**Background**

A drives supplier sells complete axes to builders of packaging and handling machines. It needs a permanent magnet servo motor to turn a pulley or coupling. A contract motor maker with its own press and winding shop will build it under the supplier's name.

**Goals**

- Give 3.8 N m continuously at 4,050 rpm and 16 N m at peak, from an inverter on 400 V mains.
- Run evenly at creep speed.
- Hold 6 N m without play when power fails. The inverter's brake output gives 24 V and 1 A.
- Report the angle within one turn from switch-on, to 20 arcmin. The inverter reads a resolver or a serial encoder.
- Carry 500 N across the middle of the shaft end and 200 N pushing inward, together, for 20,000 hours at rated speed.
- Let the installer turn the cable exits by hand, to the rear or sideways.

**Constraints**

- Volume is 10,000 a year. This is a middle-priced product, and cost weighs as much as performance.
- The mounting follows IEC 60072 FF100: flange 89 mm square, spigot 80 j6 and 3 mm high, four 7 mm holes on a 100 mm circle.
- The shaft end is 14 k6 by 30 mm, without a key, with an M5 centre thread.
- The supplier's cables end in M23 plugs, six-pin for power and twelve-pin for signals.
- Without plugs, nothing may reach more than 240 mm behind the flange face or 105 mm above the shaft axis. Apart from the cable exits, the body behind the flange stays within the 89 mm square.
- Mass is at most 7 kg.
- The motor starts cold at -20 C and gives its rating in air of 40 C, bolted to a metal machine frame. No fan is allowed.
- Protection is IP54 with the plugs fitted.
- A tool for a shaped part may have one side slide at most. Hand wiring is affordable only where the worker can see and reach the joint.

# The design

**What the flange leaves for torque**

The rating is 3.8 N m × 424 rad/s = 1,610 W. A smaller motor with a gear would need 12,150 rpm at 3:1 and would add play, so I drive directly.

The 89 mm square sets the diameter. The flange bolts sit 50 mm from the axis, so the body needs channels at its corners for their heads. Between them I can fit an 80 mm stator. Its bore is 46 mm and the rotor is 45 mm, which leaves a running gap of 0.5 mm. With a 68 mm stack, rated torque asks 3.8 / (2π × 0.0225² × 0.068) = 17.6 kPa of shear at the rotor, and the peak asks 74 kPa. At the same shear a 50 mm stack would give only 2.8 N m.

I choose twelve teeth and eight poles, which means 270 Hz at rated speed, and 0.5 mm electrical steel. One closed ring would be the simpler stator, but its 2 mm slot openings leave no room to lay wire in order. So each tooth is its own stack, wound from outside: 56 turns of 0.71 mm wire put 22 mm² of copper into a coil side of 35 mm². At this volume progressive dies pay. They dimple each sheet into the next, so stacks leave the press whole. The wound teeth close into a ring by tongue and groove and are laser-welded along their backs. Moulded PPS insulators and aramid liners separate wire from iron. A circuit board joins the 24 coil ends, and epoxy fills the rest and carries heat outward.

The rotor carries sixteen magnets on flats, in two rows turned 7.5 degrees apart. Twelve teeth and eight poles cog every 15 degrees, so half that step sets the rows against each other. A magnet pulls outward with about 35 N at rated speed. Its glue sees 0.11 MPa at peak torque, and a 0.2 mm glass bandage holds it, at about 7 MPa, if the glue lets go. Stainless end plates and rings secure the bandage without shorting the magnets' field.

**A barrel that grips and cools**

The barrel could be die-cast, but 1 degree of draft over its 79 mm leaves 1.4 mm to turn away at one end. An extrusion in 6063-T6 has no draft and brings the screw channels with it. Only its ends, its bore and one pin hole are machined.

The stator ring is shrunk in, 0.10 to 0.15 mm tight. With the housing at 110 C and the iron at 120 C about 0.03 mm remains, enough for some 1.5 MPa. That holds 0.15 × 1.5 × π × 80 × 68 × 40 = 154 N m, against 16. A tighter fit would hold more but overstress the wall when cold. The webs between bore and screw channels are only 1.4 mm thick and will yield once, so the grip left afterwards must be worked out before release, and the webs thickened if it falls short.

A die-cast front shield and rear housing close the barrel. Four M4 × 150 screws run through the barrel's channels and clamp all three, so the barrel needs no threads. Aluminium outgrows steel, so the screws have thin 3.5 mm shanks that stretch. I estimate 1,400 N each at -20 C and 4,000 N hot. Cold, with 325 N of thrust and spring taken off, the joint still holds (4 × 1,400 − 325) × 0.15 × 0.04 = 32 N m, against 16. Hot, the thread sees 4,000 / 8.8 = 455 MPa, below the 640 MPa yield of class 8.8.

**A brake gap that heat must not move**

A spring-applied brake on a splined hub has free play. I buy a permanent magnet brake of 8 N m whose armature hangs on a flat spring. It works with an air gap of 0.15 to 0.5 mm, and that decides the bearings.

If the front bearing were fixed, 140 mm of aluminium would lie between it and the wall that carries the brake, around a steel shaft. A 90 K rise would shift the gap by 140 × 11.5e-6 × 90 = 0.14 mm. So the front bearing, a 6304, floats against a wave spring, and a 6302 right behind the brake is fixed. Three M4 screws draw the brake's spigot against that bearing's outer ring and clamp it to a lip in the housing. At 2 N m they pull with about 2,500 N each, so friction at the ring holds 7,500 × 0.15 × 0.019 = 21 N m, against the brake's 8. Hot, the housing outgrows the ring by about 0.01 mm, and the pull that remains has to be worked out. A shim between brake hub and bearing sets the gap, and no housing size enters it. The price is that each rotor is gauged and its shim picked.

With 500 N at the middle of the shaft end the front bearing takes 500 × 187 / 150.5 = 621 N and the rear one 121 N. The rear one also takes 200 N of thrust and 125 N of spring. Its equivalent load is 0.56 × 121 + 1.7 × 325 = 620 N, and with a rating of 11.4 kN that gives (11,400 / 620)³ = 6,200 million turns, or about 26,000 hours.

The C45 shaft is weakest at the 13.5 mm relief behind its output end. Bending there is 7,500 / 242 = 31 MPa, and peak torque adds 33 MPa of shear. Even tripled for the notch, they combine to 3 × √(31² + 3 × 33²) = 195 MPa, below the 250 MPa or so that C45 bears in reversed bending.

For feedback, an encoder's electronics would sit in a housing near 110 C. A frameless resolver has none. It goes behind the rear bearing, where three clamps let it be turned to zero and then hold it.

**Getting the wires past the brake**

The leads start at the winding and rise beyond the brake's armature. A moulded duct stands in the resin and carries them over the spinning armature, with the sensor's pair apart from the phases. They come up through one window in the rear housing, the only side slide in its tool. A connector plate closes the window and carries two bought M23 receptacles, 33 mm apart across and 22 mm along the motor. Their elbows latch on last, so contacts are crimped in the open. Earth has its own M4 screw in the window.

**Putting a magnetised rotor in**

The stator goes into the hot barrel and is potted there. The rotor is balanced by drilling its end plates, then magnetised and fitted with brake, rear bearing and resolver rotor. The rear housing goes over these and is screwed to the brake. The front shield goes on the barrel, and a press pushes the rotor in, guided at both ends because the magnets pull sideways. The press stops 70 mm short while the leads are drawn out of the window. Resolver stator, connector plate and receptacles follow, then the rear cover.

Four M3 screws open the cover for the resolver. Brake and rear bearing come out only with the tie screws undone and the rotor drawn on a press, so that is workshop service.

**Check against the brief**

- Torque, 3.8 N m at 4,050 rpm and 16 N m peak: to be tested. I estimate 3.6 A and 18.5 A, about 180 W of loss, and 140 C in the winding. The continuous rating depends on the frame drawing heat away, so the size of frame it needs must be calculated first.
- Even running: to be tested. Pilot play can put the rotor about 0.04 mm off centre in its 0.5 mm gap, which works against the offset rows.
- Holding: the brake is rated at 8 N m for the 6 asked, and at 0.65 A of the 1 A given; its torque in the hot motor is to be tested.
- Angle: the resolver is rated at 10 arcmin; the installed error is to be tested.
- Shaft loads: met for bearing fatigue, 26,000 hours against 20,000. Grease life near 110 C is to be worked out with the bearing maker and tested.
- Cable exits: met. Each turns 270 degrees, but the power elbow must be swung aside before the signal elbow uses its whole range.
- Flange, shaft end and plugs: met as specified, with the shaft end at 14.002 to 14.010 mm inside k6, except for the spigot's tolerance. It is drawn as js6, ±9.5 µm, and can end 2.5 µm under the smallest j6 size, so it must be drawn as j6, +12/−7 µm, before the front shield is released.
- Envelope: met in length and height, about 220 mm of 240 behind the flange as the elbows turn and 92.5 mm of 105 above the axis. Only the connector plate and receptacles are drawn outside the square, but the rear housing's flats lie right on it and must be drawn in by 0.5 mm for casting tolerance and paint.
- Mass: 6.0 kg by estimate, to be weighed.
- Cold start at -20 C: to be tested. The tie-screw joint holds by calculation.
- IP54: to be tested. O-rings and a gasket close the housings, but at the shaft only the bearing's own lips seal. I leave out a shaft seal, so this motor should not face a wet gearbox.
- Tooling and wiring limits: met, with one slide in the rear housing's tool and all wired contacts crimped in the open.
- Cost: not costed. Gauging the brake and guiding the rotor in are the labour to watch.

design.py (build123d, millimetres) builds the pieces and their assembly, and ends with product, the parts list, where each made piece names the folder of its shop programs. Its other words: bodies: what moves as one, the first standing still; joins: how the copies of a body hold; joints: a tree, each at 0 in the pose drawn; after: joints that move first; holds_by: the pair that keeps a setting, or hand, or load; flexible: thin and springy; order: each copy with the way it comes from, and how far; show: about six seconds of the product at work; stands: false if it is held, hung or bolted down; mounted: what a wall, door or bench holds; along: threaded on before the wire is fixed; in_place: wound, tied or threaded where it sits; yearly: how many are made in a year; spec: the ratings, loads, sizes and flows of such a product; drives: what moves each axis; tools: tool points with their payload; harnesses: wires and cables with their ends, holds and runs, cut to length; tolerances: datums, sizes and fits that matter, by piece. Part 1 of 2:

FILE: design.py
"""Permanent magnet servo motor, 89 mm frame: twelve wound teeth, eight poles, holding brake and resolver."""
import functools
import math

from build123d import *


# Stations along the shaft, from the flange face
HOUSING_AT, REAR_AT, COVER_AT = 45, 124, 198
FRONT_CLIP_AT, FRONT_BEARING_AT = 10, 14
STACK_AT, STACK_L = 50.5, 68
BRAKE_HUB_AT, WALL_AT, REAR_BEARING_AT, RESOLVER_AT, SHAFT_END = 136, 163, 165.5, 181, 204
STACK_END = STACK_AT + STACK_L

# Flange: IEC 60072 FF100
FLANGE, FLANGE_T, FLANGE_CORNER_D, FLANGE_R, FLANGE_DRAFT = 89, 6, 120, 2, 2
AXIS_HEIGHT = FLANGE / 2
SPIGOT_D, SPIGOT_H = 80, 3
BOLT_CIRCLE, BOLT_HOLE = 100, 7
FACE_HOLE_CIRCLE, FACE_THREAD_L = 65, 6

# Section of the body: eight lobes, four corner channels, crowned sides
BODY, BODY_W, SIDE_CROWN_R = 87, 85, 90
LOBE_X, LOBE_Y, LOBE_R = 37, 22, 5.5
TIE_X, TIE_Y = 37.6, 22.5
FLUTES, FLUTE_R = (17.5, 20.3), 0.6
CORNERS = ((1, 1), (-1, 1), (-1, -1), (1, -1))
TIE_SCREWS = [(i * TIE_X, j * TIE_Y) for i, j in CORNERS]
SPARE_VOIDS = [(i * TIE_Y, j * TIE_X) for i, j in CORNERS]

# Shared by the castings
STOCK, LEAD_IN, EDGE, ROOT_R = 0.5, 0.5, 0.3, 0.8
PILOT_D, PILOT_L = 80, 5  # the stator housing's two pilots are at full size: the shrunk-in stator opens its bores, which gives them their play
PILOT_PLAY, CHAMBER_D = 0.04, 75
SHIELD_PILOT_D, SHIELD_CHAMBER_D = 79, 74.5  # the smaller bore for the front pilot leaves a shoulder for the stator
CORD, GROOVE_W, GROOVE_DEPTH, GROOVE_FROM = 1.5, 2, 1.15, 1.6  # O-ring grooves
LOBE_CORE, SHIELD_CORE_TAIL, PAD_CORE_TAIL = (22.7, 38.3, 3.3), (18.7, 39.45, 3), (14.5, 40.8, 2.25)  # x, y, radius
M3_CLEAR, M4_CLEAR = 3.4, 4.5  # ISO 273 medium
PITCHES = {3: 0.5, 4: 0.7, 5: 0.8}

# Bearings 6304, which floats, and 6302, whose rings are both clamped (bore, outside, width); circlip DIN 472 (seat, groove, thickness, groove width)
FRONT_BEARING = (20, 52, 15)
REAR_BEARING, REAR_RING_FACES = (15, 42, 13), (23.7, 36.3)
FRONT_CLIP, CLIP_BACK, CLIP_LUG, CLIP_EYE = (52, 55, 2, 2.15), 4.7, 6.5, 2.5
SEAL_BORE, SEAL_D, SEAL_T = 29, 45, 1.2
RACEWAY_D, RACEWAY_W = 26.5, 6
WAVE_D, WAVE_BORE, WAVE_T, WAVES = 51.4, 43, 0.6, 3
WAVE_AT = FRONT_CLIP_AT + FRONT_CLIP[2]
REAR_BEARING_END = REAR_BEARING_AT + REAR_BEARING[2]

# Front shield
SHIELD_PROUD = (0.55, 0.1)  # draft: beyond the extruded section at the flange and at the seam
SHIELD_FLOOR, SHIELD_HUB_D, SHIELD_HUB_END, SHIELD_LIP_D, SHIELD_RIB = 2, 58, 34, 45, 6.4
SHIELD_CORE_L = 37.5
SHIELD_SEAT_END = FRONT_BEARING_AT + FRONT_BEARING[2] + 1.5  # room for the bearing to float

# Tie screws M4: their thin shanks stretch with the warm housings, and hard captive washers ISO 10673 S (bore, outside, thickness) spare the seats
TIE_L, TIE_SHANK_D, TIE_ROLLED_L, TIE_WASHER = 150, 3.5, 14, (3.6, 8, 0.8)
TIE_GRIP, TIE_THREAD_AT, TIE_THREAD_L, TIE_MOUTH, TIE_PILOT = 8, 18, 9.5, 6.3, 3.85

# Stator housing
HOUSING_L = REAR_AT - HOUSING_AT
TIE_VOID, BORE_LEAD_IN = 4.8, (0.45, 1.2)
PIN_AT, PIN_D, PIN_L, PIN_HOLE = 113, 3, 5, 2.98  # ISO 2338; it keys the stator, under the rating label

# Rear housing, from its front face
REAR_L, COLLAR_L, COLLAR_LIP = COVER_AT - REAR_AT, 17.5, 2
COLLAR_PROUD, REAR_PROUD, LOBE_SWELL = (0.1, 0.45), (0.75, 0.1), 0.5  # draft each way from the parting line
PAD_W, PAD_R, PAD_TOP = 57, 1.2, 41
FACET_W, FACET_L, FACET_ANGLE = 3, 2.5, 30
DIMPLE_AT, DIMPLE_D, DIMPLE_FLOOR = 34.5, 4, 42
WALL, WALL_T, LIP_BORE, BRAKE_RECESS, BRAKE_RECESS_D = WALL_AT - REAR_AT, 4.5, 34, 1.5, 63
BRAKE_NIP = 0.25  # the brake stays this far off the wall, so that its screws clamp the bearing's outer ring against the lip
HUB_D, HUB_END, HUB_RIB, HUB_RIB_ANGLE = 45.5, 69, 7.6, 90
WINDOW_W, WINDOW_L, WINDOW_R, WINDOW_FLOOR = 38, 32, 4, 30
PAD_POCKETS, PAD_POCKET_W, PAD_POCKET_FLOOR = (-22.5, 17.5), 3.6, 33
TOP_CORES, TOP_CORE_D = [(19, 37), (-19, 37)], 3.4
EARTH_AT, EARTH_BOSS_D, EARTH_BOSS_H, EARTH_THREAD_L, LUG_T, EARTH_WASHER_T = 48, 9, 3, 7.5, 0.8, 1
TIE_SEAT, TIE_COUNTERBORE = TIE_THREAD_AT - TIE_GRIP + TIE_L - TIE_WASHER[2] - REAR_AT, 8.3

# Rear cover
COVER_T, CROWN_D, CROWN_H = 3.5, 80, 9.5
COVER_WALL, COVER_PILOT_D, COVER_PILOT_L, COVER_THREAD_L = 2.2, CHAMBER_D - PILOT_PLAY, 4.8, 7.5
COVER_SCREWS = [(24, 36.5), (-24, 36.5), (-29, -29), (29, -29)]
PRY_NOTCHES, PRY_W, PRY_DEPTH = [(14, 40), (-14, -42)], 6, 1.5  # a screwdriver lifts the cover off its O-ring here

# Connector plate: x along the motor, y across. It seats on metal, and its screws pass outside the gasket or end in blind holes
PLATE_AT, PLATE_L, PLATE_W, PLATE_T, PLATE_R = 169.5, 51, 71, 8, 1.5
RECEPTACLES = [(-11, -16.5), (11, 16.5)]
PLATE_SCREWS, PLATE_SINK_D, PLATE_SINK = [(13.5, -24), (-7.5, 24)], 6.2, 2.5
PLATE_PITS, PIT_D, PIT_DEPTH = [(21, -32), (6.5, -28.5), (-21, 32)], 2.5, 1.5
PLATE_POCKET, PLATE_LIP, PLATE_BOSS_D, PLATE_THREAD_L, FOOT_THREAD_L = 4.5, 2, 6.5, 6, 4.8
LEAD_HOLES, LEAD_HOLE_D, BUSH_BORE, BUSH_L = [(-9.5, -12.5), (9.5, 12.5)], 8, 6, 4.5
GASKET_W, GASKET_T, GASKET_GROOVE_W, GASKET_GROOVE = 2, 1.5, 3, 1.2
GASKET_LINE = (WINDOW_L + GASKET_W, WINDOW_W + GASKET_W, WINDOW_R + GASKET_W / 2)

# Angled receptacles M23 x 1, from the middle of the foot
FOOT, FOOT_R, FOOT_PITCH, FOOT_H, SCALLOP_R = 25.7, 2.8, 19.8, 11.5, 3.1
POWER_FOOT_T, SIGNAL_FOOT_T = 4, 6.5
UPRIGHT_D, BARREL_D, BARREL_HEIGHT, BARREL_L, BARREL_FLUTES = 25, 26, 29, 21, 30
RIDGE_W, RIDGE_TOP, RIDGE_PIT_AT, RIDGE_PIT_D = 15, 42.5, 17, 1.6
LATCH_AT, LATCH, LATCH_SLOT = 7.5, (3, 27.6, 15), (2, 1.3)
ELBOW_SEAM = [(-15, 17), (-8.5, 17), (-1, 25), (6, 25), (6, 15), (15, 15)]  # x, z: the elbow latches onto the neck along this line
CAP_D, CAP_L, CAP_RIM_D, CAP_RIM_L = 26.4, 16, 29, 3.5
MOUTH_D, MOUTH_END, CARRIER_D, CARRIER_AT, CARRIER_L, CONTACT_L = 23, 34, 19, 10, 14, 22
ELBOW_BORE, SWIVEL_D, SWIVEL_NECK_D, SLEEVE_AT, SLEEVE_L, SWIVEL_RING_AT = 15, 20, 17.4, 2.5, 3.5, 8.5
FOOT_RING_BORE = 20.5
FOOT_HOLES = [(i * FOOT_PITCH / 2, j * FOOT_PITCH / 2) for i, j in CORNERS]
FOOT_SCREWS = [(x + u, y + v) for x, y in RECEPTACLES for u, v in FOOT_HOLES]
THROUGH_SCREWS = [FOOT_SCREWS[1], FOOT_SCREWS[7]]  # these two go on into the rear housing
THROUGH_THREAD_L, THROUGH_BOSS = 6.3, (5, 10)  # the rear one's boss: middle, width; the front thread runs through the wall, sealed by its thread lock
SHORT_SCREWS = [place for place in FOOT_SCREWS if place not in THROUGH_SCREWS]

# Labels
FOIL, RATING_AT, RATING_L, RATING_W = 0.15, 88.5, 67, 32
WARNING_AT, WARNING_DROP, WARNING_SIDE, WARNING_R = 173.5, 3.2, 29, 2

# Laminations: dimples lock each sheet to the next in the die; the sheet that ends a stack has holes there
SHEET, LOCK_D, LOCK_H = 0.5, 1.5, 0.3
LOCK_SLOT_L, LOCK_CLEAR_D = 2.1, 1.9
SHEETS = round(STACK_L / SHEET)

# Stator: each tooth lies along its own x. U, V and W follow each other clockwise, seen on the shaft end (IEC 60034-8)
TEETH, TOOTH_ANGLE = 12, 90
# The welded ring is gauged to +0.02/0 and shrunk into the housing's M7 seat at 180 C, 0.10 to 0.15 tight. With the housing at 110 C and the iron at 120 C,
# 0.028 or more is left: 1.5 MPa, which holds 150 N m without the pin. At -20 C the wall bears 170 MPa at most
SHRINK, SEAT_M7 = 0.1, [-0.03, 0]
STATOR_D, STATOR_BORE, YOKE_AT, TOOTH_W = PILOT_D + SHRINK, 46, 34.5, 7
SHOE_AT, SHOE_W, SHOE_TIP = 24.6, 10, 23.5
TONGUE_AT, TONGUE_R, WELD_NOTCH_R, KEYWAY_FLOOR, TOOTH_LOCKS = 37.6, 0.9, 0.6, 38.3, [(36.2, 0), (27.5, 0)]
PEG_AT, PEG_L, PEG_W, PEG_H = 32.5, 3, 1.2, 2
LINER, LINER_OVERHANG, LINER_FLAP_END = 0.25, 2.5, 23.8
SADDLE_R, CHEEK_T, CHEEK_H = 1.5, 1.2, 10
SADDLE_H, CHEEKS = LINER_OVERHANG + SADDLE_R, [(SHOE_AT - CHEEK_T / 2, 11), (YOKE_AT + CHEEK_T / 2, 13)]  # x, width
COIL_FROM, COIL_TO, COIL_BUILD = SHOE_AT + LINER, YOKE_AT - LINER, (2.5, 5)
WIRE_D, LEAD_X, LEAD_Y = 0.71, 30.2, 2.7
POTTING_D, POTTING_BORE, POTTING_COVER, GATE_STUB = 73, 46.4, 3, 0.5
BOARD_D, BOARD_BORE, BOARD_T = 72.4, 48, 1.6
SENSOR_D, SENSOR_L, SENSOR_R, SENSOR_ANGLE, SENSOR_FOOT, SENSOR_NOTCH = 3.2, 10, 34.3, 75, 7.5, 3.6
COIL_HOLE, PHASE_HOLE, PHASE_R, PHASE_ANGLES = 1, 1.5, 34.5, (107, 115, 123)
DUCT_END, DUCT_BORE, DUCT_D, DUCT_W, DUCT_WALL, DUCT_END_T, DUCT_SENSOR_HOLE = 151, 63, 72.4, 45, 1.3, 2, 2.5
DUCT_INSIDE_R, DUCT_OUTSIDE_R = DUCT_WALL / 2, 1.5  # they differ by the wall at its thin end
BOARD_AT = STACK_END + CHEEK_H
TOOTH_ANGLES = [TOOTH_ANGLE + 360 / TEETH * k for k in range(TEETH)]

# Rotor
POLES, SKEW, CORE_D, CORE_FLAT, CORE_HOLE_R, CORE_HOLE_D = 8, 7.5, 41.8, 19, 15.5, 2.5
CORE_L, MAGNET_ROOM = STACK_L / 2, 0.4  # a core that is half a sheet short still takes its magnets, and the end plates bear on iron
MAGNET_W, MAGNET_T, MAGNET_EDGE, MAGNET_L = 14, 3.3, 1.2, CORE_L - MAGNET_ROOM
BANDAGE_T, END_PLATE_D, END_PLATE_T, RING_L = 0.2, 42, 4, 3.5
BALANCE_R, BALANCE_HOLE_D, BALANCE_DEPTH = 17, 5, 1.1  # two-plane balance to ISO 21940 G2.5: the end plates are drilled until 3 g mm or less is left in each
ROTOR_D = 2 * (CORE_FLAT + MAGNET_T + BANDAGE_T)
RING_BORE = END_PLATE_D + 2 * BANDAGE_T

# Shaft: end to IEC 60072, centre thread to DIN 332. Its nut clamps resolver rotor, spacer, rear bearing, shim and brake hub against the waist
STUB_D, STUB_L, CENTRE_THREAD_L, CENTRE_CONE_D = 14, 30, 12.5, 8
SHOULDER_D, CORE_SEAT_D, WAIST_D, BRAKE_SEAT_D, NUT_THREAD, NUT_PITCH, TAIL_CONE_D = 28, 22, 21, 18, 10, 1, 4
K5, S5, PRESS, SLIP = 0.01, 0.036, 0.05, 0.02  # fits, on the diameter
RELIEF_W, SHORT_RELIEF_W, RELIEF_DEPTH = 2, 1.1, 0.25  # run-out for the grinding wheel
KEY_W, KEY_H, KEY_L, KEY_AT, KEY_DEPTH = 6, 4, 22, 149.5, 2.5  # DIN 6885-3
SPACER_D, SPACER_L = 21.5, RESOLVER_AT - REAR_BEARING_END

# Brake and resolver
BRAKE_D, BRAKE_L, BRAKE_BORE, BRAKE_GAP, BRAKE_CIRCLE, BRAKE_SCREW_ANGLE = 62, 20, 29, 0.3, 56, 30  # the gap with the rear bearing in the middle of its end play
SHIM_D, SHIM_T = 22, 0.6  # DIN 988, between hub and bearing; it alone sets the brake's gap
ARMATURE_D, BRAKE_HUB_D, BRAKE_HUB_L = 56, 28, REAR_BEARING_AT - SHIM_T - BRAKE_HUB_AT
RESOLVER_D, RESOLVER_L, RESOLVER_BORE, RESOLVER_ROTOR_D, RESOLVER_GAP = 38, 16, 12, 21, 0.3
CLAMP_T, CLAMP_W, CLAMP_CIRCLE, CLAMP_TOE, CLAMP_HEEL, CLAMP_BEND_R = 1.5, 12, 47, 6.5, 8, 2.25
CLAMP_RISE = RESOLVER_AT + RESOLVER_L - REAR_AT - HUB_END

BASE = (Align.CENTER, Align.CENTER, Align.MIN)


def polar(radius, angle):
    return radius * math.cos(math.radians(angle)), radius * math.sin(math.radians(angle))


BRAKE_SCREWS = [polar(BRAKE_CIRCLE / 2, BRAKE_SCREW_ANGLE + 120 * k) for k in range(3)]
CLAMP_SCREWS = [polar(CLAMP_CIRCLE / 2, HUB_RIB_ANGLE + 120 * k) for k in range(3)]
PHASE_PADS = [polar(PHASE_R, angle) for angle in PHASE_ANGLES]
CORE_HOLES = [polar(CORE_HOLE_R, angle) for angle in (90, 270)]
CORE_LOCKS = [polar(CORE_HOLE_R, angle) for angle in (45, 225, 135, 315)]
BOLT_HOLES, FACE_HOLES = ([polar(circle / 2, 45 + 90 * k) for k in range(4)] for circle in (BOLT_CIRCLE, FACE_HOLE_CIRCLE))


def lean(length, draft):
    return length * math.tan(math.radians(draft))


def level(z):
    return Plane.XY.offset(z)


def half_section(*corners):
    """The outline of a round feature, from corners (radius, z) or (radius, z, fillet)."""
    with BuildSketch(Plane.XZ) as sketch:
        with BuildLine():
            Polyline(*[corner[:2] for corner in corners], close=True)
        make_face()
        for r, z, size in (corner for corner in corners if len(corner) == 3):
            fillet(sketch.vertices().sort_by_distance((r, z, 0))[0], size)
    return sketch.sketch


def ring_section(bore, outside, z0, z1, edge=0):
    a, b = bore / 2, outside / 2
    if not edge:
        return half_section((a, z0), (b, z0), (b, z1), (a, z1))
    return half_section((a + edge, z0), (b - edge, z0), (b, z0 + edge), (b, z1 - edge),
                        (b - edge, z1), (a + edge, z1), (a, z1 - edge), (a, z0 + edge))


def pilot_corners(diameter, face, length, way):
    """A pilot with its O-ring groove, from the joint face to the tip."""
    r = diameter / 2
    root, far = r - GROOVE_DEPTH, GROOVE_FROM + GROOVE_W
    steps = [(r, 0), (r, GROOVE_FROM), (root, GROOVE_FROM), (root, far), (r, far), (r, length - LEAD_IN), (r - LEAD_IN, length)]
    return [(radius, face + way * z) for radius, z in steps]


def drilled_depth(thread, length):
    return length + 3 * PITCHES[thread]


def tapped_holes(plane, places, thread, length):
    """Blind threads under the plane, each with the rest of its core hole and the drill's point."""
    core, depth = (thread - PITCHES[thread]) / 2, drilled_depth(thread, length)
    with BuildPart(mode=Mode.PRIVATE) as hole:
        revolve(half_section((0, 0), (thread / 2, 0), (thread / 2, -length), (core, -length), (core, -depth), (0, -depth - lean(core, 31))), Axis.Z)
    with Locations(*[plane.location * Pos(*place) for place in places]):
        add(hole.part, mode=Mode.SUBTRACT)


def lobed_section(z, proud, swell=0, pad=None):
    """The body's outline, standing proud of the extruded one. pad: half width, top, bottom and corner radius of square pads."""
    half, lobe, crown = BODY / 2 + proud, LOBE_R + proud + swell, SIDE_CROWN_R + proud
    width, top, bottom, corner = pad or (LOBE_Y + lobe, half, half, lobe)
    channel, shelf = half + swell, LOBE_Y + lobe
    crown_centre = Vector(BODY_W / 2 - SIDE_CROWN_R, 0)
    to_lobe = Vector(LOBE_X, LOBE_Y) - crown_centre
    opening = math.acos((crown ** 2 + to_lobe.length ** 2 - lobe ** 2) / (2 * crown * to_lobe.length))
    crease = crown_centre + Vector(polar(crown, math.degrees(math.atan2(to_lobe.Y, to_lobe.X) - opening)))
    shelf_end, wall_foot = math.sqrt(channel ** 2 - shelf ** 2), math.sqrt(channel ** 2 - width ** 2)
    with BuildSketch(level(z)) as sketch:
        with BuildLine():
            for i, j in CORNERS:
                height = top if j > 0 else bottom
                ThreePointArc((i * crease.X, j * crease.Y), (i * (LOBE_X + lobe), j * LOBE_Y), (i * LOBE_X, j * shelf))
                Line((i * LOBE_X, j * shelf), (i * shelf_end, j * shelf))
                RadiusArc((i * shelf_end, j * shelf), (i * width, j * wall_foot), -i * j * channel)
                Line((i * width, j * wall_foot), (i * width, j * (height - corner)))
                RadiusArc((i * width, j * (height - corner)), (i * (width - corner), j * height), -i * j * corner)
                if i == j:
                    Line((corner - width, j * height), (width - corner, j * height))
                    ThreePointArc((i * crease.X, -crease.Y), (i * (BODY_W / 2 + proud), 0), (i * crease.X, crease.Y))
        make_face()
        if not pad:
            with Locations(*[(i * x, j * (half + FLUTE_R / 3)) for x in FLUTES for i, j in CORNERS]):
                Circle(FLUTE_R, mode=Mode.SUBTRACT)
    return sketch.sketch


def padded_section(z, proud, drawn_in, top):
    """The outline of the rear castings; drawn_in is what the draft has taken since the parting."""
    return lobed_section(z, proud - drawn_in, LOBE_SWELL, (PAD_W / 2 - drawn_in, top - drawn_in, AXIS_HEIGHT - drawn_in, PAD_R))


def lobe_cores(z, sides, tail):
    """Drop-shaped pockets that keep the cast walls even beside the upper (1) and lower (-1) flats"""
    (head, big), (end, small) = ((Vector(x, y), r) for x, y, r in (LOBE_CORE, tail))
    turn = math.degrees(math.acos((big - small) / (end - head).length))
    along = (end - head).normalized()
    left, right = along.rotate(Axis.Z, turn), along.rotate(Axis.Z, -turn)
    with BuildSketch() as pair:
        with BuildLine():
            ThreePointArc(head + left * big, head - along * big, head + right * big)
            ThreePointArc(end + left * small, end + along * small, end + right * small)
            for side in (left, right):
                Line(head + side * big, end + side * small)
        make_face()
        mirror(about=Plane.YZ)
    with BuildSketch(level(z)) as sketch:
        for side in sides:
            add(pair.sketch, rotation=90 - 90 * side)
    return sketch.sketch


def rear_skin(extra=0):
    taper = REAR_PROUD[0] - REAR_PROUD[1]
    top = PAD_TOP + STOCK + taper
    return [padded_section(COLLAR_L, REAR_PROUD[0] + extra, 0, top), padded_section(REAR_L + STOCK, REAR_PROUD[0] + extra, taper, top)]


# ---------------------------------------------------------------- housings
SHIELD_CORES_MEET = SHIELD_SEAT_END - STOCK
PAD_PLANE = Plane(origin=(0, PAD_TOP, PLATE_AT - REAR_AT), x_dir=(0, 0, 1), z_dir=(0, 1, 0))
REAR_CORES_MEET = RESOLVER_AT - REAR_AT + STOCK


def flange_outline(z, proud=0):
    with BuildSketch(level(z)) as outline:
        Rectangle(FLANGE + 2 * proud, FLANGE + 2 * proud)
        Circle(FLANGE_CORNER_D / 2 + proud, mode=Mode.INTERSECT)
        fillet(outline.vertices(), FLANGE_R + proud)
    return outline.sketch


def front_shield_casting():
    tip, nose, face = HOUSING_AT + PILOT_L + STOCK, -SPIGOT_H - STOCK, HOUSING_AT + STOCK
    seat, lip, hub, chamber = FRONT_BEARING[1] / 2 - 0.3, SHIELD_LIP_D / 2 - STOCK, SHIELD_HUB_D / 2, SHIELD_CHAMBER_D / 2
    with BuildPart() as casting:
        extrude(flange_outline(FLANGE_T), amount=-FLANGE_T - STOCK, taper=FLANGE_DRAFT)
        loft([lobed_section(FLANGE_T, SHIELD_PROUD[0]), lobed_section(face, SHIELD_PROUD[1])], ruled=True)
        for root, end, diameter in ((-STOCK, nose, SPIGOT_D), (face, tip, SHIELD_PILOT_D)):
            r = diameter / 2 + STOCK
            revolve(half_section((0, root), (r + lean(abs(end - root), 3), root), (r, end), (0, end)), Axis.Z)
        # bearing bore from the front, ring-shaped pocket from behind
        revolve(half_section((0, nose), (seat, nose), (seat - lean(SHIELD_CORES_MEET - nose, 1.5), SHIELD_CORES_MEET, 1),
                             (lip - 0.3, SHIELD_CORES_MEET), (lip, SHIELD_HUB_END), (hub, SHIELD_HUB_END, 1),
                             (hub + lean(SHIELD_HUB_END - SHIELD_FLOOR, 1.7), SHIELD_FLOOR, 1.5),
                             (chamber - lean(tip - SHIELD_FLOOR, 1), SHIELD_FLOOR, 1.5), (chamber, tip), (0, tip)), Axis.Z, mode=Mode.SUBTRACT)
        with BuildSketch(level(SHIELD_FLOOR - 1)):
            with PolarLocations((hub + chamber) / 2, 4, 45):
                Rectangle(chamber - hub + 4, SHIELD_RIB)
        extrude(amount=SHIELD_HUB_END - SHIELD_FLOOR - 2, taper=2.5)
        fillet(casting.edges(Select.NEW), ROOT_R)
        extrude(lobe_cores(face, (1, -1), SHIELD_CORE_TAIL), amount=-SHIELD_CORE_L, taper=1, mode=Mode.SUBTRACT)
        with BuildSketch(level(face)), Locations(*TIE_SCREWS):
            Circle(TIE_MOUTH / 2)
        extrude(amount=TIE_THREAD_AT - face, taper=1.3, mode=Mode.SUBTRACT)
        with BuildSketch(level(TIE_THREAD_AT)), Locations(*TIE_SCREWS):  # here the tie screws form their threads, DIN 7500-2: 3.7 at half their grip
            Circle(TIE_PILOT / 2)
        extrude(amount=-TIE_THREAD_L, taper=1, mode=Mode.SUBTRACT)
    return casting.part


def make_front_shield():
    spigot, seat, lip, groove = SPIGOT_D / 2, FRONT_BEARING[1] / 2, SHIELD_LIP_D / 2, FRONT_CLIP[1] / 2
    groove_end, before, behind = FRONT_CLIP_AT + FRONT_CLIP[3], -SPIGOT_H - 2, HOUSING_AT + PILOT_L + 2
    with BuildPart() as shield:
        add(front_shield_casting())
        revolve(half_section((0, before), (FLANGE, before), (FLANGE, 0), (spigot, 0), (spigot, LEAD_IN - SPIGOT_H), (spigot - LEAD_IN, -SPIGOT_H),
                             (seat + LEAD_IN, -SPIGOT_H), (seat, LEAD_IN - SPIGOT_H), (seat, FRONT_CLIP_AT), (groove, FRONT_CLIP_AT),
                             (groove, groove_end), (seat, groove_end), (seat, SHIELD_SEAT_END), (lip, SHIELD_SEAT_END),
                             (lip, behind), (0, behind)), Axis.Z, mode=Mode.SUBTRACT)
        revolve(half_section((FLANGE, HOUSING_AT), *pilot_corners(SHIELD_PILOT_D, HOUSING_AT, PILOT_L, 1),
                             (0, HOUSING_AT + PILOT_L), (0, behind), (FLANGE, behind)), Axis.Z, mode=Mode.SUBTRACT)
        chamfer(shield.faces().filter_by_position(Axis.Z, -0.01, 0.01).sort_by(SortBy.AREA)[-1].outer_wire().edges(), EDGE)
        with Locations(*BOLT_HOLES):
            Cylinder(BOLT_HOLE / 2, FLANGE_T, align=BASE, mode=Mode.SUBTRACT)
        tapped_holes(Plane.YX.offset(SPIGOT_H), FACE_HOLES, 3, FACE_THREAD_L)
        for face, places, hole in ((Plane.YX, BOLT_HOLES, BOLT_HOLE), (level(FLANGE_T), BOLT_HOLES, BOLT_HOLE), (Plane.YX.offset(SPIGOT_H), FACE_HOLES, 3)):
            with Locations(face.offset(-EDGE)), Locations(*places):  # the holes' mouths are broken like the flange's rim
                Cone(hole / 2, hole / 2 + EDGE, EDGE, align=BASE, mode=Mode.SUBTRACT)
    return shield.part


def make_stator_housing():
    front, seat, shoulder, (wide, deep) = SHIELD_PILOT_D / 2, PILOT_D / 2, STACK_AT - HOUSING_AT, BORE_LEAD_IN
    with BuildPart() as housing:
        extrude(lobed_section(0, 0), amount=HOUSING_L, dir=(0, 0, 1))
        revolve(half_section((0, 0), (front + wide, 0), (front, deep), (front, shoulder), (seat, shoulder), (seat, HOUSING_L - deep),
                             (seat + wide, HOUSING_L), (0, HOUSING_L)), Axis.Z, mode=Mode.SUBTRACT)
        with Locations(*TIE_SCREWS, *SPARE_VOIDS):
            Cylinder(TIE_VOID / 2, HOUSING_L, align=BASE, mode=Mode.SUBTRACT)
        with BuildSketch(Plane.ZX), Locations((PIN_AT - HOUSING_AT, 0)):
            Circle(PIN_HOLE / 2)
        extrude(amount=BODY, mode=Mode.SUBTRACT)
    return housing.part


def lead_window(height):
    """The opening through which all leads rise to the receptacles"""
    narrower = 2 * lean(PAD_TOP - WINDOW_FLOOR, 3)
    with BuildPart(mode=Mode.PRIVATE) as window:
        with BuildSketch(PAD_PLANE.offset(WINDOW_FLOOR - PAD_TOP)):
            RectangleRounded(WINDOW_L - narrower, WINDOW_W - narrower, WINDOW_R - narrower / 2)
        extrude(amount=height - WINDOW_FLOOR, taper=-3)
    return window.part


def pad_pockets():
    """Slots that core the pad out beside the window"""
    with BuildPart(mode=Mode.PRIVATE) as pockets:
        with BuildSketch(PAD_PLANE.offset(AXIS_HEIGHT - PAD_TOP)):
            for x, y in PLATE_SCREWS:
                for start, end in ((PAD_POCKETS[0], x - PLATE_BOSS_D / 2), (x + PLATE_BOSS_D / 2, PAD_POCKETS[1])):
                    if end - start > PAD_POCKET_W:
                        with Locations(((start + end) / 2, y)):
                            SlotOverall(end - start, PAD_POCKET_W)
        extrude(amount=PAD_POCKET_FLOOR - AXIS_HEIGHT, taper=3)
    return pockets.part


def rear_housing_casting():
    tip, end, back, hub_end = -PILOT_L - STOCK, REAR_L + STOCK, WALL + WALL_T, HUB_END + STOCK
    chamber, pilot, recess, bore = CHAMBER_D / 2, PILOT_D / 2 + STOCK, BRAKE_RECESS_D / 2 - STOCK, LIP_BORE / 2 - STOCK
    seat, pocket, step, rim = REAR_BEARING[1] / 2 - 0.25, RESOLVER_D / 2 - 0.3, REAR_CORES_MEET, WALL - BRAKE_RECESS
    floor, shoulder = WALL + BRAKE_NIP - STOCK, REAR_BEARING_END - REAR_AT - STOCK
    with BuildPart() as casting:
        loft([padded_section(-STOCK, COLLAR_PROUD[1], COLLAR_PROUD[1] - COLLAR_PROUD[0], AXIS_HEIGHT),
              padded_section(COLLAR_L, COLLAR_PROUD[1], 0, AXIS_HEIGHT)], ruled=True)
        loft(rear_skin(), ruled=True)
        with BuildSketch(level(COLLAR_L)):  # a small flat on each lobe, beside the parting line
            for i, j in CORNERS:
                with Locations(Pos(i * LOBE_X, j * LOBE_Y) * Rot(0, 0, 90 - 90 * i + i * j * FACET_ANGLE)):
                    Rectangle(LOBE_R + LOBE_SWELL + COLLAR_PROUD[1] + 0.1, FACET_W, align=(Align.MIN, Align.CENTER))
        extrude(amount=-FACET_L, taper=1.5)
        with BuildSketch(Plane.YZ) as lip:  # the collar's top rolls down to the pad
            Polygon((PAD_TOP, COLLAR_L), (AXIS_HEIGHT - 0.1, COLLAR_L), (AXIS_HEIGHT - 0.3, COLLAR_L + COLLAR_LIP), (PAD_TOP, COLLAR_L + COLLAR_LIP), align=None)
            fillet(lip.vertices().sort_by_distance((FLANGE, FLANGE, 0))[0], COLLAR_LIP)
        extrude(amount=PAD_W / 2 - PAD_R, both=True)
        revolve(half_section((0, tip), (pilot, tip), (pilot + lean(PILOT_L, 3), -STOCK), (0, -STOCK)), Axis.Z)
        # brake chamber, bearing wall, hub and resolver chamber
        revolve(half_section((0, tip), (chamber, tip), (chamber - lean(rim - tip, 1.4), rim, 1), (recess, rim), (recess - 0.3, floor),
                             (seat, floor), (seat - lean(shoulder - floor, 2), shoulder, 0.8), (bore, shoulder), (bore - 0.3, step),
                             (pocket - lean(hub_end - step, 2), step), (pocket, hub_end), (HUB_D / 2, hub_end),
                             (HUB_D / 2 + lean(hub_end - back, 1.8), back, 1), (chamber - STOCK - lean(end - back, 1.7), back, 1),
                             (chamber - STOCK, end), (0, end)), Axis.Z, mode=Mode.SUBTRACT)
        with BuildSketch(level(back - 1)):
            with PolarLocations((HUB_D + CHAMBER_D) / 4 - 0.5, 3, HUB_RIB_ANGLE):
                Rectangle((CHAMBER_D - HUB_D) / 2 + 3, HUB_RIB)
        extrude(amount=hub_end - back + 1, taper=1.8)
        with BuildSketch(level(back - 1)):  # the upper rib widens for the earth screw
            with Locations((0, WINDOW_FLOOR - 3)):
                Rectangle(EARTH_BOSS_D + 1.5, 11)
        extrude(amount=EARTH_AT + EARTH_BOSS_D / 2 - back + 1.5, taper=3)
        middle, width = THROUGH_BOSS  # it keeps the rear through screw's thread blind
        root = PLATE_AT - REAR_AT + WINDOW_L / 2 - 1
        with BuildSketch(level(root)), Locations((middle, PAD_TOP - 1)):
            RectangleRounded(width, drilled_depth(3, THROUGH_THREAD_L) + 1.2, 2, align=(Align.CENTER, Align.MAX))
        extrude(amount=hub_end - root, taper=2.5)
        add(lead_window(AXIS_HEIGHT), mode=Mode.SUBTRACT)
        with Locations(Plane.ZX.offset(WINDOW_FLOOR)), Locations((EARTH_AT, 0)):
            Cone(EARTH_BOSS_D / 2 + lean(EARTH_BOSS_H, 4), EARTH_BOSS_D / 2, EARTH_BOSS_H, align=BASE)
        for face, side, depth in ((-STOCK, 1, COLLAR_L), (-STOCK, -1, WALL + STOCK), (end, -1, WALL - end)):
            extrude(lobe_cores(face, [side], PAD_CORE_TAIL), amount=depth, taper=1.3, mode=Mode.SUBTRACT)
        add(pad_pockets(), mode=Mode.SUBTRACT)
        with BuildSketch(level(end)), Locations(*TOP_CORES):
            Circle(TOP_CORE_D / 2)
        extrude(amount=-3 * TOP_CORE_D, taper=3, mode=Mode.SUBTRACT)
        with BuildSketch(level(end)), Locations(*TIE_SCREWS):  # cored wells of the tie screws
            Circle(TIE_COUNTERBORE / 2 - 0.3)
        extrude(amount=TIE_SEAT + STOCK - end, taper=1.5, mode=Mode.SUBTRACT)
        with Locations(level(-STOCK)), Locations(*TIE_SCREWS):
            Cone(TIE_MOUTH / 2, M4_CLEAR / 2, TIE_SEAT + 2 * STOCK, align=BASE, mode=Mode.SUBTRACT)
    return casting.part


def make_rear_housing():
    seat, pocket, recess, bore, mouth = REAR_BEARING[1] / 2, RESOLVER_D / 2, BRAKE_RECESS_D / 2, LIP_BORE / 2, CHAMBER_D / 2
    floor, shoulder, step = WALL + BRAKE_NIP, REAR_BEARING_END - REAR_AT, RESOLVER_AT - REAR_AT
    rim, (wide, deep) = WALL - BRAKE_RECESS, BORE_LEAD_IN
    with BuildPart() as housing:
        add(rear_housing_casting())
        revolve(half_section((FLANGE, 0), *pilot_corners(PILOT_D, 0, PILOT_L, -1), (0, -PILOT_L), (0, -PILOT_L - 2), (FLANGE, -PILOT_L - 2)), Axis.Z, mode=Mode.SUBTRACT)
        revolve(half_section((0, rim - LEAD_IN), (recess + 2 * LEAD_IN, rim - LEAD_IN), (recess, rim + LEAD_IN), (recess, floor),
                             (seat + LEAD_IN, floor), (seat, floor + LEAD_IN), (seat, shoulder), (bore, shoulder),
                             (bore, step), (pocket, step), (pocket, HUB_END - LEAD_IN), (pocket + LEAD_IN, HUB_END),
                             (mouth, HUB_END), (mouth, REAR_L - deep), (mouth + wide, REAR_L), (FLANGE, REAR_L), (FLANGE, REAR_L + 2), (0, REAR_L + 2)),
                Axis.Z, mode=Mode.SUBTRACT)
        with Locations((0, PAD_TOP, COLLAR_L + COLLAR_LIP)):
            Box(FLANGE, 5, REAR_L, align=(Align.CENTER, Align.MIN, Align.MIN), mode=Mode.SUBTRACT)
        with Locations(level(TIE_SEAT)), Locations(*TIE_SCREWS):
            Cylinder(TIE_COUNTERBORE / 2, REAR_L - TIE_SEAT, align=BASE, mode=Mode.SUBTRACT)
        with Locations(level(WALL)), PolarLocations(BRAKE_CIRCLE / 2, 3, BRAKE_SCREW_ANGLE):
            Cylinder(M4_CLEAR / 2, WALL_T, align=BASE, mode=Mode.SUBTRACT)
        tapped_holes(level(REAR_L), COVER_SCREWS, 3, COVER_THREAD_L)
        tapped_holes(level(HUB_END), CLAMP_SCREWS, 3, PLATE_THREAD_L)
        tapped_holes(PAD_PLANE, PLATE_SCREWS, 3, PLATE_THREAD_L)
        tapped_holes(PAD_PLANE, THROUGH_SCREWS, 3, THROUGH_THREAD_L)
        tapped_holes(PAD_PLANE.offset(WINDOW_FLOOR + EARTH_BOSS_H - PAD_TOP), [(REAR_AT + EARTH_AT - PLATE_AT, 0)], 4, EARTH_THREAD_L)
        with BuildSketch(Plane.YZ.offset(-DIMPLE_FLOOR)), Locations((0, DIMPLE_AT)):
            Circle(DIMPLE_D / 2)
        extrude(amount=-3, mode=Mode.SUBTRACT)
    return housing.part


def rear_cover_casting():
    taper, tip = REAR_PROUD[0] - REAR_PROUD[1], -COVER_PILOT_L - STOCK
    crown, pilot, inside = CROWN_D / 2, CHAMBER_D / 2 + STOCK, CHAMBER_D / 2 - 3
    with BuildPart() as casting:
        loft([padded_section(-STOCK, REAR_PROUD[0] + 0.2, taper - 0.1, PAD_TOP + taper - 0.3),
              padded_section(COVER_T, REAR_PROUD[0] + 0.2, taper + 0.1, PAD_TOP + taper - 0.3)], ruled=True)
        revolve(half_section((0, COVER_T), (crown, COVER_T), (crown - lean(CROWN_H - COVER_T, 3), CROWN_H, 2), (0, CROWN_H)), Axis.Z)
        fillet(casting.edges().filter_by(GeomType.CIRCLE).filter_by(lambda edge: abs(edge.radius - crown) < 0.01), ROOT_R)
        revolve(half_section((0, tip), (pilot, tip), (pilot + lean(COVER_PILOT_L, 3), -STOCK), (0, -STOCK)), Axis.Z)
        with BuildSketch(level(COVER_T)), Locations(*COVER_SCREWS[2:]):  # room for the lower screws' heads
            Circle(PLATE_SINK_D / 2)
        extrude(amount=CROWN_H, taper=-4, mode=Mode.SUBTRACT)
        ceiling = CROWN_H - COVER_WALL
        revolve(half_section((0, tip), (inside, tip), (inside - lean(ceiling - tip, 2.6), ceiling, 1.5), (0, ceiling)), Axis.Z, mode=Mode.SUBTRACT)
    return casting.part


def make_rear_cover():
    with BuildPart() as cover:
        add(rear_cover_casting())
        revolve(half_section((FLANGE, 0), *pilot_corners(COVER_PILOT_D, 0, COVER_PILOT_L, -1), (0, -COVER_PILOT_L),
                             (0, -COVER_PILOT_L - 2), (FLANGE, -COVER_PILOT_L - 2)), Axis.Z, mode=Mode.SUBTRACT)
        with Locations(*COVER_SCREWS):
            Hole(M3_CLEAR / 2)
        with BuildSketch(), Locations(*[(x, y + math.copysign(PRY_W / 2, y)) for x, y in PRY_NOTCHES]):
            SlotCenterToCenter(PRY_W, PRY_W, rotation=90)
        extrude(amount=PRY_DEPTH, mode=Mode.SUBTRACT)
    return cover.part


def connector_plate_casting():
    with BuildPart() as casting:
        with BuildSketch(level(-STOCK)):
            RectangleRounded(PLATE_L, PLATE_W, PLATE_R)
        extrude(amount=PLATE_T + STOCK, taper=1.8)
        fillet(casting.edges().group_by(Axis.Z)[-1], 0.7)
        with BuildSketch(level(-STOCK)):  # room for the leads, with two bosses
            RectangleRounded(WINDOW_L - 2 * PLATE_LIP, WINDOW_W - 2 * PLATE_LIP, WINDOW_R - 1)
            with Locations(*SHORT_SCREWS):
                Circle(PLATE_BOSS_D / 2, mode=Mode.SUBTRACT)
        extrude(amount=PLATE_POCKET + STOCK, taper=5, mode=Mode.SUBTRACT)
        fillet(casting.edges().filter_by_position(Axis.Z, PLATE_POCKET - 0.01, PLATE_POCKET + 0.01), 1)
        with BuildSketch(level(-STOCK)), Locations(*LEAD_HOLES):
            Circle(LEAD_HOLE_D / 2 + lean(PLATE_POCKET, 3.5))
        extrude(amount=PLATE_T + 1, taper=3.5, mode=Mode.SUBTRACT)
        with BuildSketch(level(PLATE_T)), Locations(*PLATE_PITS):
            Circle(PIT_D / 2 + lean(PIT_DEPTH, 10))
        extrude(amount=-PIT_DEPTH, taper=10, mode=Mode.SUBTRACT)
    return casting.part


def gasket_band(width):
    length, breadth, corner = GASKET_LINE
    with BuildSketch() as band:
        RectangleRounded(length + width, breadth + width, corner + width / 2)
        RectangleRounded(length - width, breadth - width, corner - width / 2, mode=Mode.SUBTRACT)
    return band.sketch


def make_connector_plate():
    with BuildPart() as plate:
        add(connector_plate_casting())
        split(bisect_by=Plane.XY)
        with Locations(level(PLATE_T)):
            with Locations(*PLATE_SCREWS):
                CounterBoreHole(M3_CLEAR / 2, PLATE_SINK_D / 2, PLATE_SINK)
            with Locations(*THROUGH_SCREWS):
                Hole(M3_CLEAR / 2)
        tapped_holes(level(PLATE_T), SHORT_SCREWS, 3, FOOT_THREAD_L)
        extrude(gasket_band(GASKET_GROOVE_W), amount=GASKET_GROOVE, mode=Mode.SUBTRACT)
    return plate.part


def make_plate_gasket():
    with BuildPart() as gasket:
        extrude(gasket_band(GASKET_W), amount=GASKET_T)
    return gasket.part


def make_lead_bush():
    return plain_ring(BUSH_BORE, LEAD_HOLE_D, BUSH_L)


def make_rating_label():
    with BuildPart() as label:
        with BuildSketch():
            RectangleRounded(RATING_L, RATING_W, 1)
        extrude(amount=FOIL)
    return label.part


def make_warning_label():
    with BuildPart() as label:
        with BuildSketch(Plane(origin=(-LOBE_X, -WARNING_DROP, WARNING_AT - REAR_AT), x_dir=(0, 1, 0), z_dir=(-1, 0, 0))) as triangle:
            RegularPolygon(WARNING_SIDE / math.sqrt(3), 3)
            fillet(triangle.vertices(), WARNING_R)
        extrude(amount=10)
        loft(rear_skin(FOIL), ruled=True, mode=Mode.INTERSECT)
        loft(rear_skin(), ruled=True, mode=Mode.SUBTRACT)
    return label.part


# ---------------------------------------------------------------- stator
def dimpled_sheet(outline, locks):
    with BuildPart() as lamination:
        extrude(outline, amount=SHEET, dir=(0, 0, 1))
        with Locations(*locks):
            Cylinder(LOCK_D / 2, LOCK_H, align=BASE, mode=Mode.SUBTRACT)
            with Locations(level(SHEET)):
                Cylinder(LOCK_D / 2, LOCK_H, align=BASE)
    return lamination.part


def lock_slot_ends(locks):
    """The centres of the ends of the slot at the second dimple, which points at the first."""
    first, second = Vector(locks[0]), Vector(locks[1])
    reach = (second - first).normalized() * (LOCK_SLOT_L - LOCK_D) / 2
    return second - reach, second + reach


def end_sheet(outline, locks):
    """A round hole grips the first dimple and a slot's flanks the second, whatever their distance; any others stand clear."""
    with BuildPart() as lamination:
        with BuildSketch():
            add(outline)
            with Locations(locks[0]):
                Circle(LOCK_D / 2, mode=Mode.SUBTRACT)
            SlotCenterPoint(locks[1], lock_slot_ends(locks)[1], LOCK_D, mode=Mode.SUBTRACT)
            for place in locks[2:]:
                with Locations(place):
                    Circle(LOCK_CLEAR_D / 2, mode=Mode.SUBTRACT)
        extrude(amount=SHEET, dir=(0, 0, 1))
    return lamination.part


def tooth_outline():
    """Tongue and groove join it to its neighbours, and the seam's weld lies in a notch. The keyway holds it for winding, and takes the housing's pin."""
    half = 180 / TEETH
    shoe = math.sqrt((STATOR_BORE / 2) ** 2 - (SHOE_W / 2) ** 2)
    with BuildSketch() as outline:
        with BuildLine():
            for j in (1, -1):
                Polyline(polar(STATOR_D / 2, j * half), (YOKE_AT, j * lean(YOKE_AT, half)), (YOKE_AT, j * TOOTH_W / 2),
                         (SHOE_AT, j * TOOTH_W / 2), (SHOE_TIP, j * SHOE_W / 2), (shoe, j * SHOE_W / 2))
            CenterArc((0, 0), STATOR_D / 2, -half, 2 * half)
            ThreePointArc((shoe, -SHOE_W / 2), (STATOR_BORE / 2, 0), (shoe, SHOE_W / 2))
        make_face()
        for j, mode in ((1, Mode.ADD), (-1, Mode.SUBTRACT)):
            with Locations(polar(TONGUE_AT, j * half)):
                RegularPolygon(TONGUE_R, 6, rotation=j * half, mode=mode)
            with Locations(polar(STATOR_D / 2, j * half)):
                RegularPolygon(WELD_NOTCH_R, 4, rotation=j * half, mode=Mode.SUBTRACT)
        with Locations((KEYWAY_FLOOR, 0)):
            Rectangle(PIN_D, PIN_D + 0.2, align=(Align.MIN, Align.CENTER), mode=Mode.SUBTRACT)
        with Locations((PEG_AT, 0)):  # for the insulator's peg
            Rectangle(PEG_L, PEG_W, mode=Mode.SUBTRACT)
    return outline.sketch


def make_stator_lamination():
    return dimpled_sheet(tooth_outline(), TOOTH_LOCKS)


def make_stator_end_lamination():
    return end_sheet(tooth_outline(), TOOTH_LOCKS)


def make_stator_pin():
    with BuildPart() as pin:
        Cylinder(PIN_D / 2, PIN_L, align=BASE)
        chamfer(pin.edges().filter_by(GeomType.CIRCLE), EDGE)
    return pin.part


@functools.cache
def make_tooth_insulator():
    """It carries the tooth's section on, so that the slot liners overlap it and the wire bends beyond their ends."""
    with BuildPart() as insulator:
        with BuildSketch(Plane.YZ.offset(SHOE_AT - CHEEK_T / 2)) as saddle:
            Trapezoid(TOOTH_W, SADDLE_H, 89, align=(Align.CENTER, Align.MIN))
            fillet(saddle.vertices().group_by(Axis.Y)[-1], SADDLE_R)
        extrude(amount=YOKE_AT - SHOE_AT + CHEEK_T)
        for x, width in CHEEKS:
            with BuildSketch(), Locations((x, 0)):
                Rectangle(CHEEK_T, width)
            extrude(amount=CHEEK_H, taper=0.6)
        with BuildSketch(), Locations((SHOE_AT + EDGE, 0)):  # cored out from below
            RectangleRounded(PEG_AT - PEG_L / 2 - SHOE_AT - 2 * EDGE, TOOTH_W - 2 * SADDLE_R, ROOT_R, align=(Align.MIN, Align.CENTER))
        extrude(amount=LINER_OVERHANG, taper=2, mode=Mode.SUBTRACT)
        with BuildSketch(), Locations((PEG_AT, 0)):
            Rectangle(PEG_L - 0.2, PEG_W - 0.2)
        extrude(amount=-PEG_H, taper=3)
    return insulator.part


def coil_side(x, beyond=0):
    """A point of the coil's open side in the slot, or that far beyond it."""
    thin, thick = COIL_BUILD
    return x, TOOTH_W / 2 + LINER + thin + (thick - thin) * (x - COIL_FROM) / (COIL_TO - COIL_FROM) + beyond


def make_slot_liner():
    """It stands out of both ends of the stack. Its flap is folded over the wound coil, so that two layers lie between the phases."""
    flank = TOOTH_W / 2
    with BuildPart() as liner:
        with BuildSketch():
            Polygon(coil_side(SHOE_AT, -0.05), (SHOE_AT, flank), (YOKE_AT, flank), coil_side(YOKE_AT, LINER), coil_side(LINER_FLAP_END, LINER),
                    coil_side(LINER_FLAP_END), coil_side(COIL_TO), (COIL_TO, flank + LINER), (COIL_FROM, flank + LINER), coil_side(COIL_FROM, -0.05), align=None)
        extrude(amount=STACK_L / 2 + LINER_OVERHANG, both=True)
    return liner.part


def coil_layer(x, build):
    with BuildSketch(Plane.YZ.offset(x)) as layer:
        RectangleRounded(TOOTH_W + 2 * (LINER + build), STACK_L + 2 * (SADDLE_H + build), SADDLE_R + build)
    return layer.sketch


@functools.cache
def coil_outside():
    with BuildPart() as coil:
        loft([coil_layer(COIL_FROM, COIL_BUILD[0]), coil_layer(COIL_TO, COIL_BUILD[1])], ruled=True)
        with Locations((LEAD_X, LEAD_Y, STACK_L / 2 + SADDLE_H + 1), (LEAD_X, -LEAD_Y, STACK_L / 2 + SADDLE_H + 1)):
            Cylinder(WIRE_D / 2, CHEEK_H - SADDLE_H + BOARD_T, align=BASE)
    return coil.part


def make_coil():
    """56 turns with their two ends, drawn as one body"""
    with BuildPart() as coil:
        add(coil_outside())
        extrude(coil_layer(SHOE_AT, 0), amount=YOKE_AT - SHOE_AT, mode=Mode.SUBTRACT)
    return coil.part


@functools.cache
def make_lead_duct():
    """It stands in the resin and carries the leads over the brake's armature: the phases in one trough, the sensor's pair in the other. Its x points up."""
    foot, inner, outer, half = BOARD_AT + BOARD_T - DUCT_END, DUCT_BORE / 2, DUCT_D / 2, DUCT_W / 2
    draft = lean(-foot, 0.6)
    with BuildPart(mode=Mode.PRIVATE) as troughs:
        with BuildSketch(Plane.YZ):
            Polygon((DUCT_WALL / 2, -DUCT_END_T), (DUCT_WALL / 2 - draft, foot), (half - DUCT_WALL + draft, foot), (half - DUCT_WALL, -DUCT_END_T), align=None)
        extrude(amount=DUCT_D, dir=(1, 0, 0))
        mirror(about=Plane.XZ)
        revolve(half_section((0, foot), (inner + DUCT_WALL - draft, foot), (inner + DUCT_WALL, -DUCT_END_T), (0, -DUCT_END_T)), Axis.Z, mode=Mode.SUBTRACT)
        fillet(troughs.edges().filter_by_position(Axis.Z, foot + 1, 0).filter_by_position(Axis.X, 0, DUCT_D - 1), DUCT_INSIDE_R)
    with BuildPart() as duct:
        with BuildSketch(Plane.YZ):
            Polygon((-half, 0), (draft - half, foot), (half - draft, foot), (half, 0), align=None)
        extrude(amount=DUCT_D, dir=(1, 0, 0))
        revolve(half_section((inner, 0), (inner + draft, foot), (outer - draft, foot), (outer, 0)), Axis.Z, mode=Mode.INTERSECT)
        fillet(duct.edges().sort_by(Axis.X)[:2], DUCT_OUTSIDE_R)
        add(troughs.part, mode=Mode.SUBTRACT)
        with Locations(*[polar(PHASE_R, angle - 90) for angle in PHASE_ANGLES]):
            Hole(PHASE_HOLE / 2, DUCT_END_T)
        with Locations(polar(SENSOR_R, SENSOR_ANGLE - 90)):
            Hole(DUCT_SENSOR_HOLE / 2, DUCT_END_T + DUCT_INSIDE_R)
    return duct.part

def potting(way, height):
    """The resin round the end turns, with a lead-in for the rotor; what runs on between the coils is left out"""
    bore, outside = POTTING_BORE / 2, POTTING_D / 2
    slot = [coil_side(YOKE_AT, LINER), coil_side(LINER_FLAP_END, LINER)]
    with BuildPart() as resin:
        revolve(half_section((bore, 0), (outside, 0), (outside, height), (bore + 2 * LEAD_IN, height), (bore, height - 2 * LEAD_IN)), Axis.Z)
        with BuildSketch(), PolarLocations(0, TEETH, TOOTH_ANGLE):
            Polygon(*slot, *[(x, -y) for x, y in reversed(slot)], align=None)
        extrude(amount=LINER_OVERHANG, mode=Mode.SUBTRACT)
        with PolarLocations(0, TEETH, TOOTH_ANGLE):
            add(Pos(0, 0, -STACK_L / 2) * Rot(90 - 90 * way, 0, 0) * coil_outside(), mode=Mode.SUBTRACT)
            with Locations(((SHOE_AT + YOKE_AT) / 2, 0)):
                Box(YOKE_AT - SHOE_AT, TOOTH_W, SADDLE_H, align=BASE, mode=Mode.SUBTRACT)
            for x, width in CHEEKS:
                with Locations((x, 0)):
                    Box(CHEEK_T, width, CHEEK_H, align=BASE, mode=Mode.SUBTRACT)
            with Locations((CHEEKS[1][0], 0)):  # it flows round the stub of the insulator's gate
                Box(CHEEK_T, CHEEKS[1][1] + 2 * GATE_STUB, PEG_H, align=BASE, mode=Mode.SUBTRACT)
    return resin.part


def make_front_potting():
    return potting(-1, CHEEK_H + 1)


def make_rear_potting():
    with BuildPart() as resin:
        add(potting(1, CHEEK_H + BOARD_T + POTTING_COVER))  # it buries the connection ring and the coil ends
        revolve(ring_section(BOARD_BORE, BOARD_D, CHEEK_H, CHEEK_H + BOARD_T), Axis.Z, mode=Mode.SUBTRACT)
        with Locations(level(CHEEK_H + BOARD_T)), Locations(*PHASE_PADS):  # it closes tight round the three leads
            Cylinder(PHASE_HOLE, POTTING_COVER, align=BASE, mode=Mode.SUBTRACT)
        add(Pos(0, 0, DUCT_END - STACK_END) * Rot(0, 0, 90) * make_lead_duct(), mode=Mode.SUBTRACT)
        with Locations((*polar(SENSOR_R, SENSOR_ANGLE), SENSOR_FOOT)):
            Cylinder(SENSOR_D / 2 + 0.02, SENSOR_L, align=BASE, mode=Mode.SUBTRACT)
    return resin.part


def make_temperature_sensor():
    with BuildPart() as sensor:
        Cylinder(SENSOR_D / 2, SENSOR_L, align=BASE)
        fillet(sensor.edges().sort_by(Axis.Z)[0], SENSOR_D / 4)
    return sensor.part


def make_connection_ring():
    with BuildPart() as board:
        with BuildSketch():
            Circle(BOARD_D / 2)
            Circle(BOARD_BORE / 2, mode=Mode.SUBTRACT)
            with PolarLocations(SENSOR_R + SENSOR_NOTCH / 2, 1, SENSOR_ANGLE):
                SlotCenterToCenter(SENSOR_NOTCH, SENSOR_NOTCH, mode=Mode.SUBTRACT)
            with PolarLocations(0, TEETH, TOOTH_ANGLE), Locations((LEAD_X, LEAD_Y), (LEAD_X, -LEAD_Y)):
                Circle(COIL_HOLE / 2, mode=Mode.SUBTRACT)
            with Locations(*PHASE_PADS):
                Circle(PHASE_HOLE / 2, mode=Mode.SUBTRACT)
        extrude(amount=BOARD_T)
    return board.part


# ---------------------------------------------------------------- rotor
SHOULDER_FROM, SHOULDER_TO = FRONT_BEARING_AT + FRONT_BEARING[2], STACK_AT - END_PLATE_T
WAIST_AT, THREAD_AT = STACK_END + END_PLATE_T + 1, RESOLVER_AT + RESOLVER_L - RELIEF_W - 0.5
BRAKE_SEAT_END, JOURNAL_END = REAR_BEARING_AT - RELIEF_W - 1, REAR_BEARING_END - 0.5  # both stop short, so that the nut clamps what sits on them
# Ground seats: diameter, shoulder, free end
SEATS = [(STUB_D + K5, 0, -STUB_L), (FRONT_BEARING[0] + K5, SHOULDER_FROM, 0), (CORE_SEAT_D + PRESS, SHOULDER_TO, WAIST_AT),
         (BRAKE_SEAT_D + S5, BRAKE_HUB_AT, BRAKE_SEAT_END), (REAR_BEARING[0] + K5, BRAKE_SEAT_END, JOURNAL_END),
         (RESOLVER_BORE - SLIP, JOURNAL_END, THREAD_AT)]
# Grooves: root diameter, from, width
SHAFT_GROOVES = [(STUB_D - 2 * RELIEF_DEPTH, -RELIEF_W, RELIEF_W), (FRONT_BEARING[0] - 2 * RELIEF_DEPTH, SHOULDER_FROM - RELIEF_W, RELIEF_W),
                 (CORE_SEAT_D - 2 * RELIEF_DEPTH, SHOULDER_TO, SHORT_RELIEF_W), (BRAKE_SEAT_D - 2 * RELIEF_DEPTH, BRAKE_HUB_AT, RELIEF_W),
                 (REAR_BEARING[0] - 2 * RELIEF_DEPTH, BRAKE_SEAT_END, RELIEF_W), (RESOLVER_BORE - 2 * RELIEF_DEPTH, JOURNAL_END, SHORT_RELIEF_W),
                 (NUT_THREAD - 1.6 * NUT_PITCH, THREAD_AT, RELIEF_W)]


def shaft_outline(stock=0):
    """Corners (radius, station) from the front end to the rear, with grinding stock on the seats."""
    steps = [(d / 2 + stock, shoulder, end) for d, shoulder, end in SEATS]
    steps += [(SHOULDER_D / 2, SHOULDER_TO, SHOULDER_FROM), (WAIST_D / 2, WAIST_AT, BRAKE_HUB_AT), (NUT_THREAD / 2, THREAD_AT, SHAFT_END)]
    corners = []
    for r, shoulder, end in sorted(steps, key=lambda step: step[1] + step[2]):
        edge = {-STUB_L: 1, 0: 1, SHAFT_END: 0.8, WAIST_AT: (CORE_SEAT_D + PRESS - WAIST_D) / 2}.get(end, 0.4) + stock
        run = [(r, shoulder), (r, end - math.copysign(edge, end - shoulder)), (r - edge, end)]
        corners += run if end > shoulder else run[::-1]
    return list(dict.fromkeys((round(r, 3), z) for r, z in corners))


def make_shaft():
    front_cone, tail_cone = (d / 2 / lean(1, 30) for d in (CENTRE_CONE_D, TAIL_CONE_D))
    with BuildPart() as shaft:
        revolve(half_section((0, front_cone - STUB_L), (CENTRE_CONE_D / 2, -STUB_L), *shaft_outline(),
                             (TAIL_CONE_D / 2, SHAFT_END), (0, SHAFT_END - tail_cone)), Axis.Z)
        for root, start, width in SHAFT_GROOVES:
            revolve(ring_section(root, SHOULDER_D + 2, start, start + width), Axis.Z, mode=Mode.SUBTRACT)
        tapped_holes(Plane.YX.offset(STUB_L), [(0, 0)], 5, CENTRE_THREAD_L)
        with BuildSketch(Plane.YZ.offset(BRAKE_SEAT_D / 2 - KEY_DEPTH)), Locations((0, KEY_AT)):
            SlotOverall(KEY_L, KEY_W, rotation=90)
        extrude(amount=KEY_W, mode=Mode.SUBTRACT)
    return shaft.part


def make_key():
    with BuildPart() as key:
        with BuildSketch(Plane.YZ):
            SlotOverall(KEY_L, KEY_W, rotation=90)
        extrude(amount=KEY_H)
    return key.part


def core_outline():
    """The poles stand half the skew off the two holes for the press tool's pins, so the second core is the first one turned over."""
    with BuildSketch() as outline:
        Circle(CORE_D / 2)
        with PolarLocations(CORE_FLAT + MAGNET_T / 2, POLES, SKEW / 2):
            Rectangle(MAGNET_T, MAGNET_W + 0.2, mode=Mode.SUBTRACT)
        Circle(CORE_SEAT_D / 2, mode=Mode.SUBTRACT)
        with Locations(*CORE_HOLES):
            Circle(CORE_HOLE_D / 2, mode=Mode.SUBTRACT)
    return outline.sketch


def make_rotor_lamination():
    return dimpled_sheet(core_outline(), CORE_LOCKS)


def make_rotor_end_lamination():
    return end_sheet(core_outline(), CORE_LOCKS)


def make_magnet():
    """Magnetised on the balanced rotor, north and south in turn."""
    edge = MAGNET_W / 2
    with BuildPart() as magnet:
        with BuildSketch():
            with BuildLine():
                Polyline((MAGNET_EDGE, edge), (0, edge), (0, -edge), (MAGNET_EDGE, -edge))
                ThreePointArc((MAGNET_EDGE, -edge), (MAGNET_T, 0), (MAGNET_EDGE, edge))
            make_face()
        extrude(amount=MAGNET_L, dir=(0, 0, 1))
    return magnet.part


def make_end_plate():
    """The hole offsets the brake's keyway; the balancing machine drills up to six more on the same circle, as each rotor needs them."""
    r, floor = BALANCE_HOLE_D / 2, END_PLATE_T - BALANCE_DEPTH
    with BuildPart() as plate:
        revolve(ring_section(CORE_SEAT_D, END_PLATE_D, 0, END_PLATE_T, EDGE), Axis.Z)
        with Locations((-BALANCE_R, 0, floor)):
            Cylinder(r, BALANCE_DEPTH, align=BASE, mode=Mode.SUBTRACT)
            Cone(r, 0, lean(r, 31), rotation=(180, 0, 0), align=BASE, mode=Mode.SUBTRACT)
    return plate.part
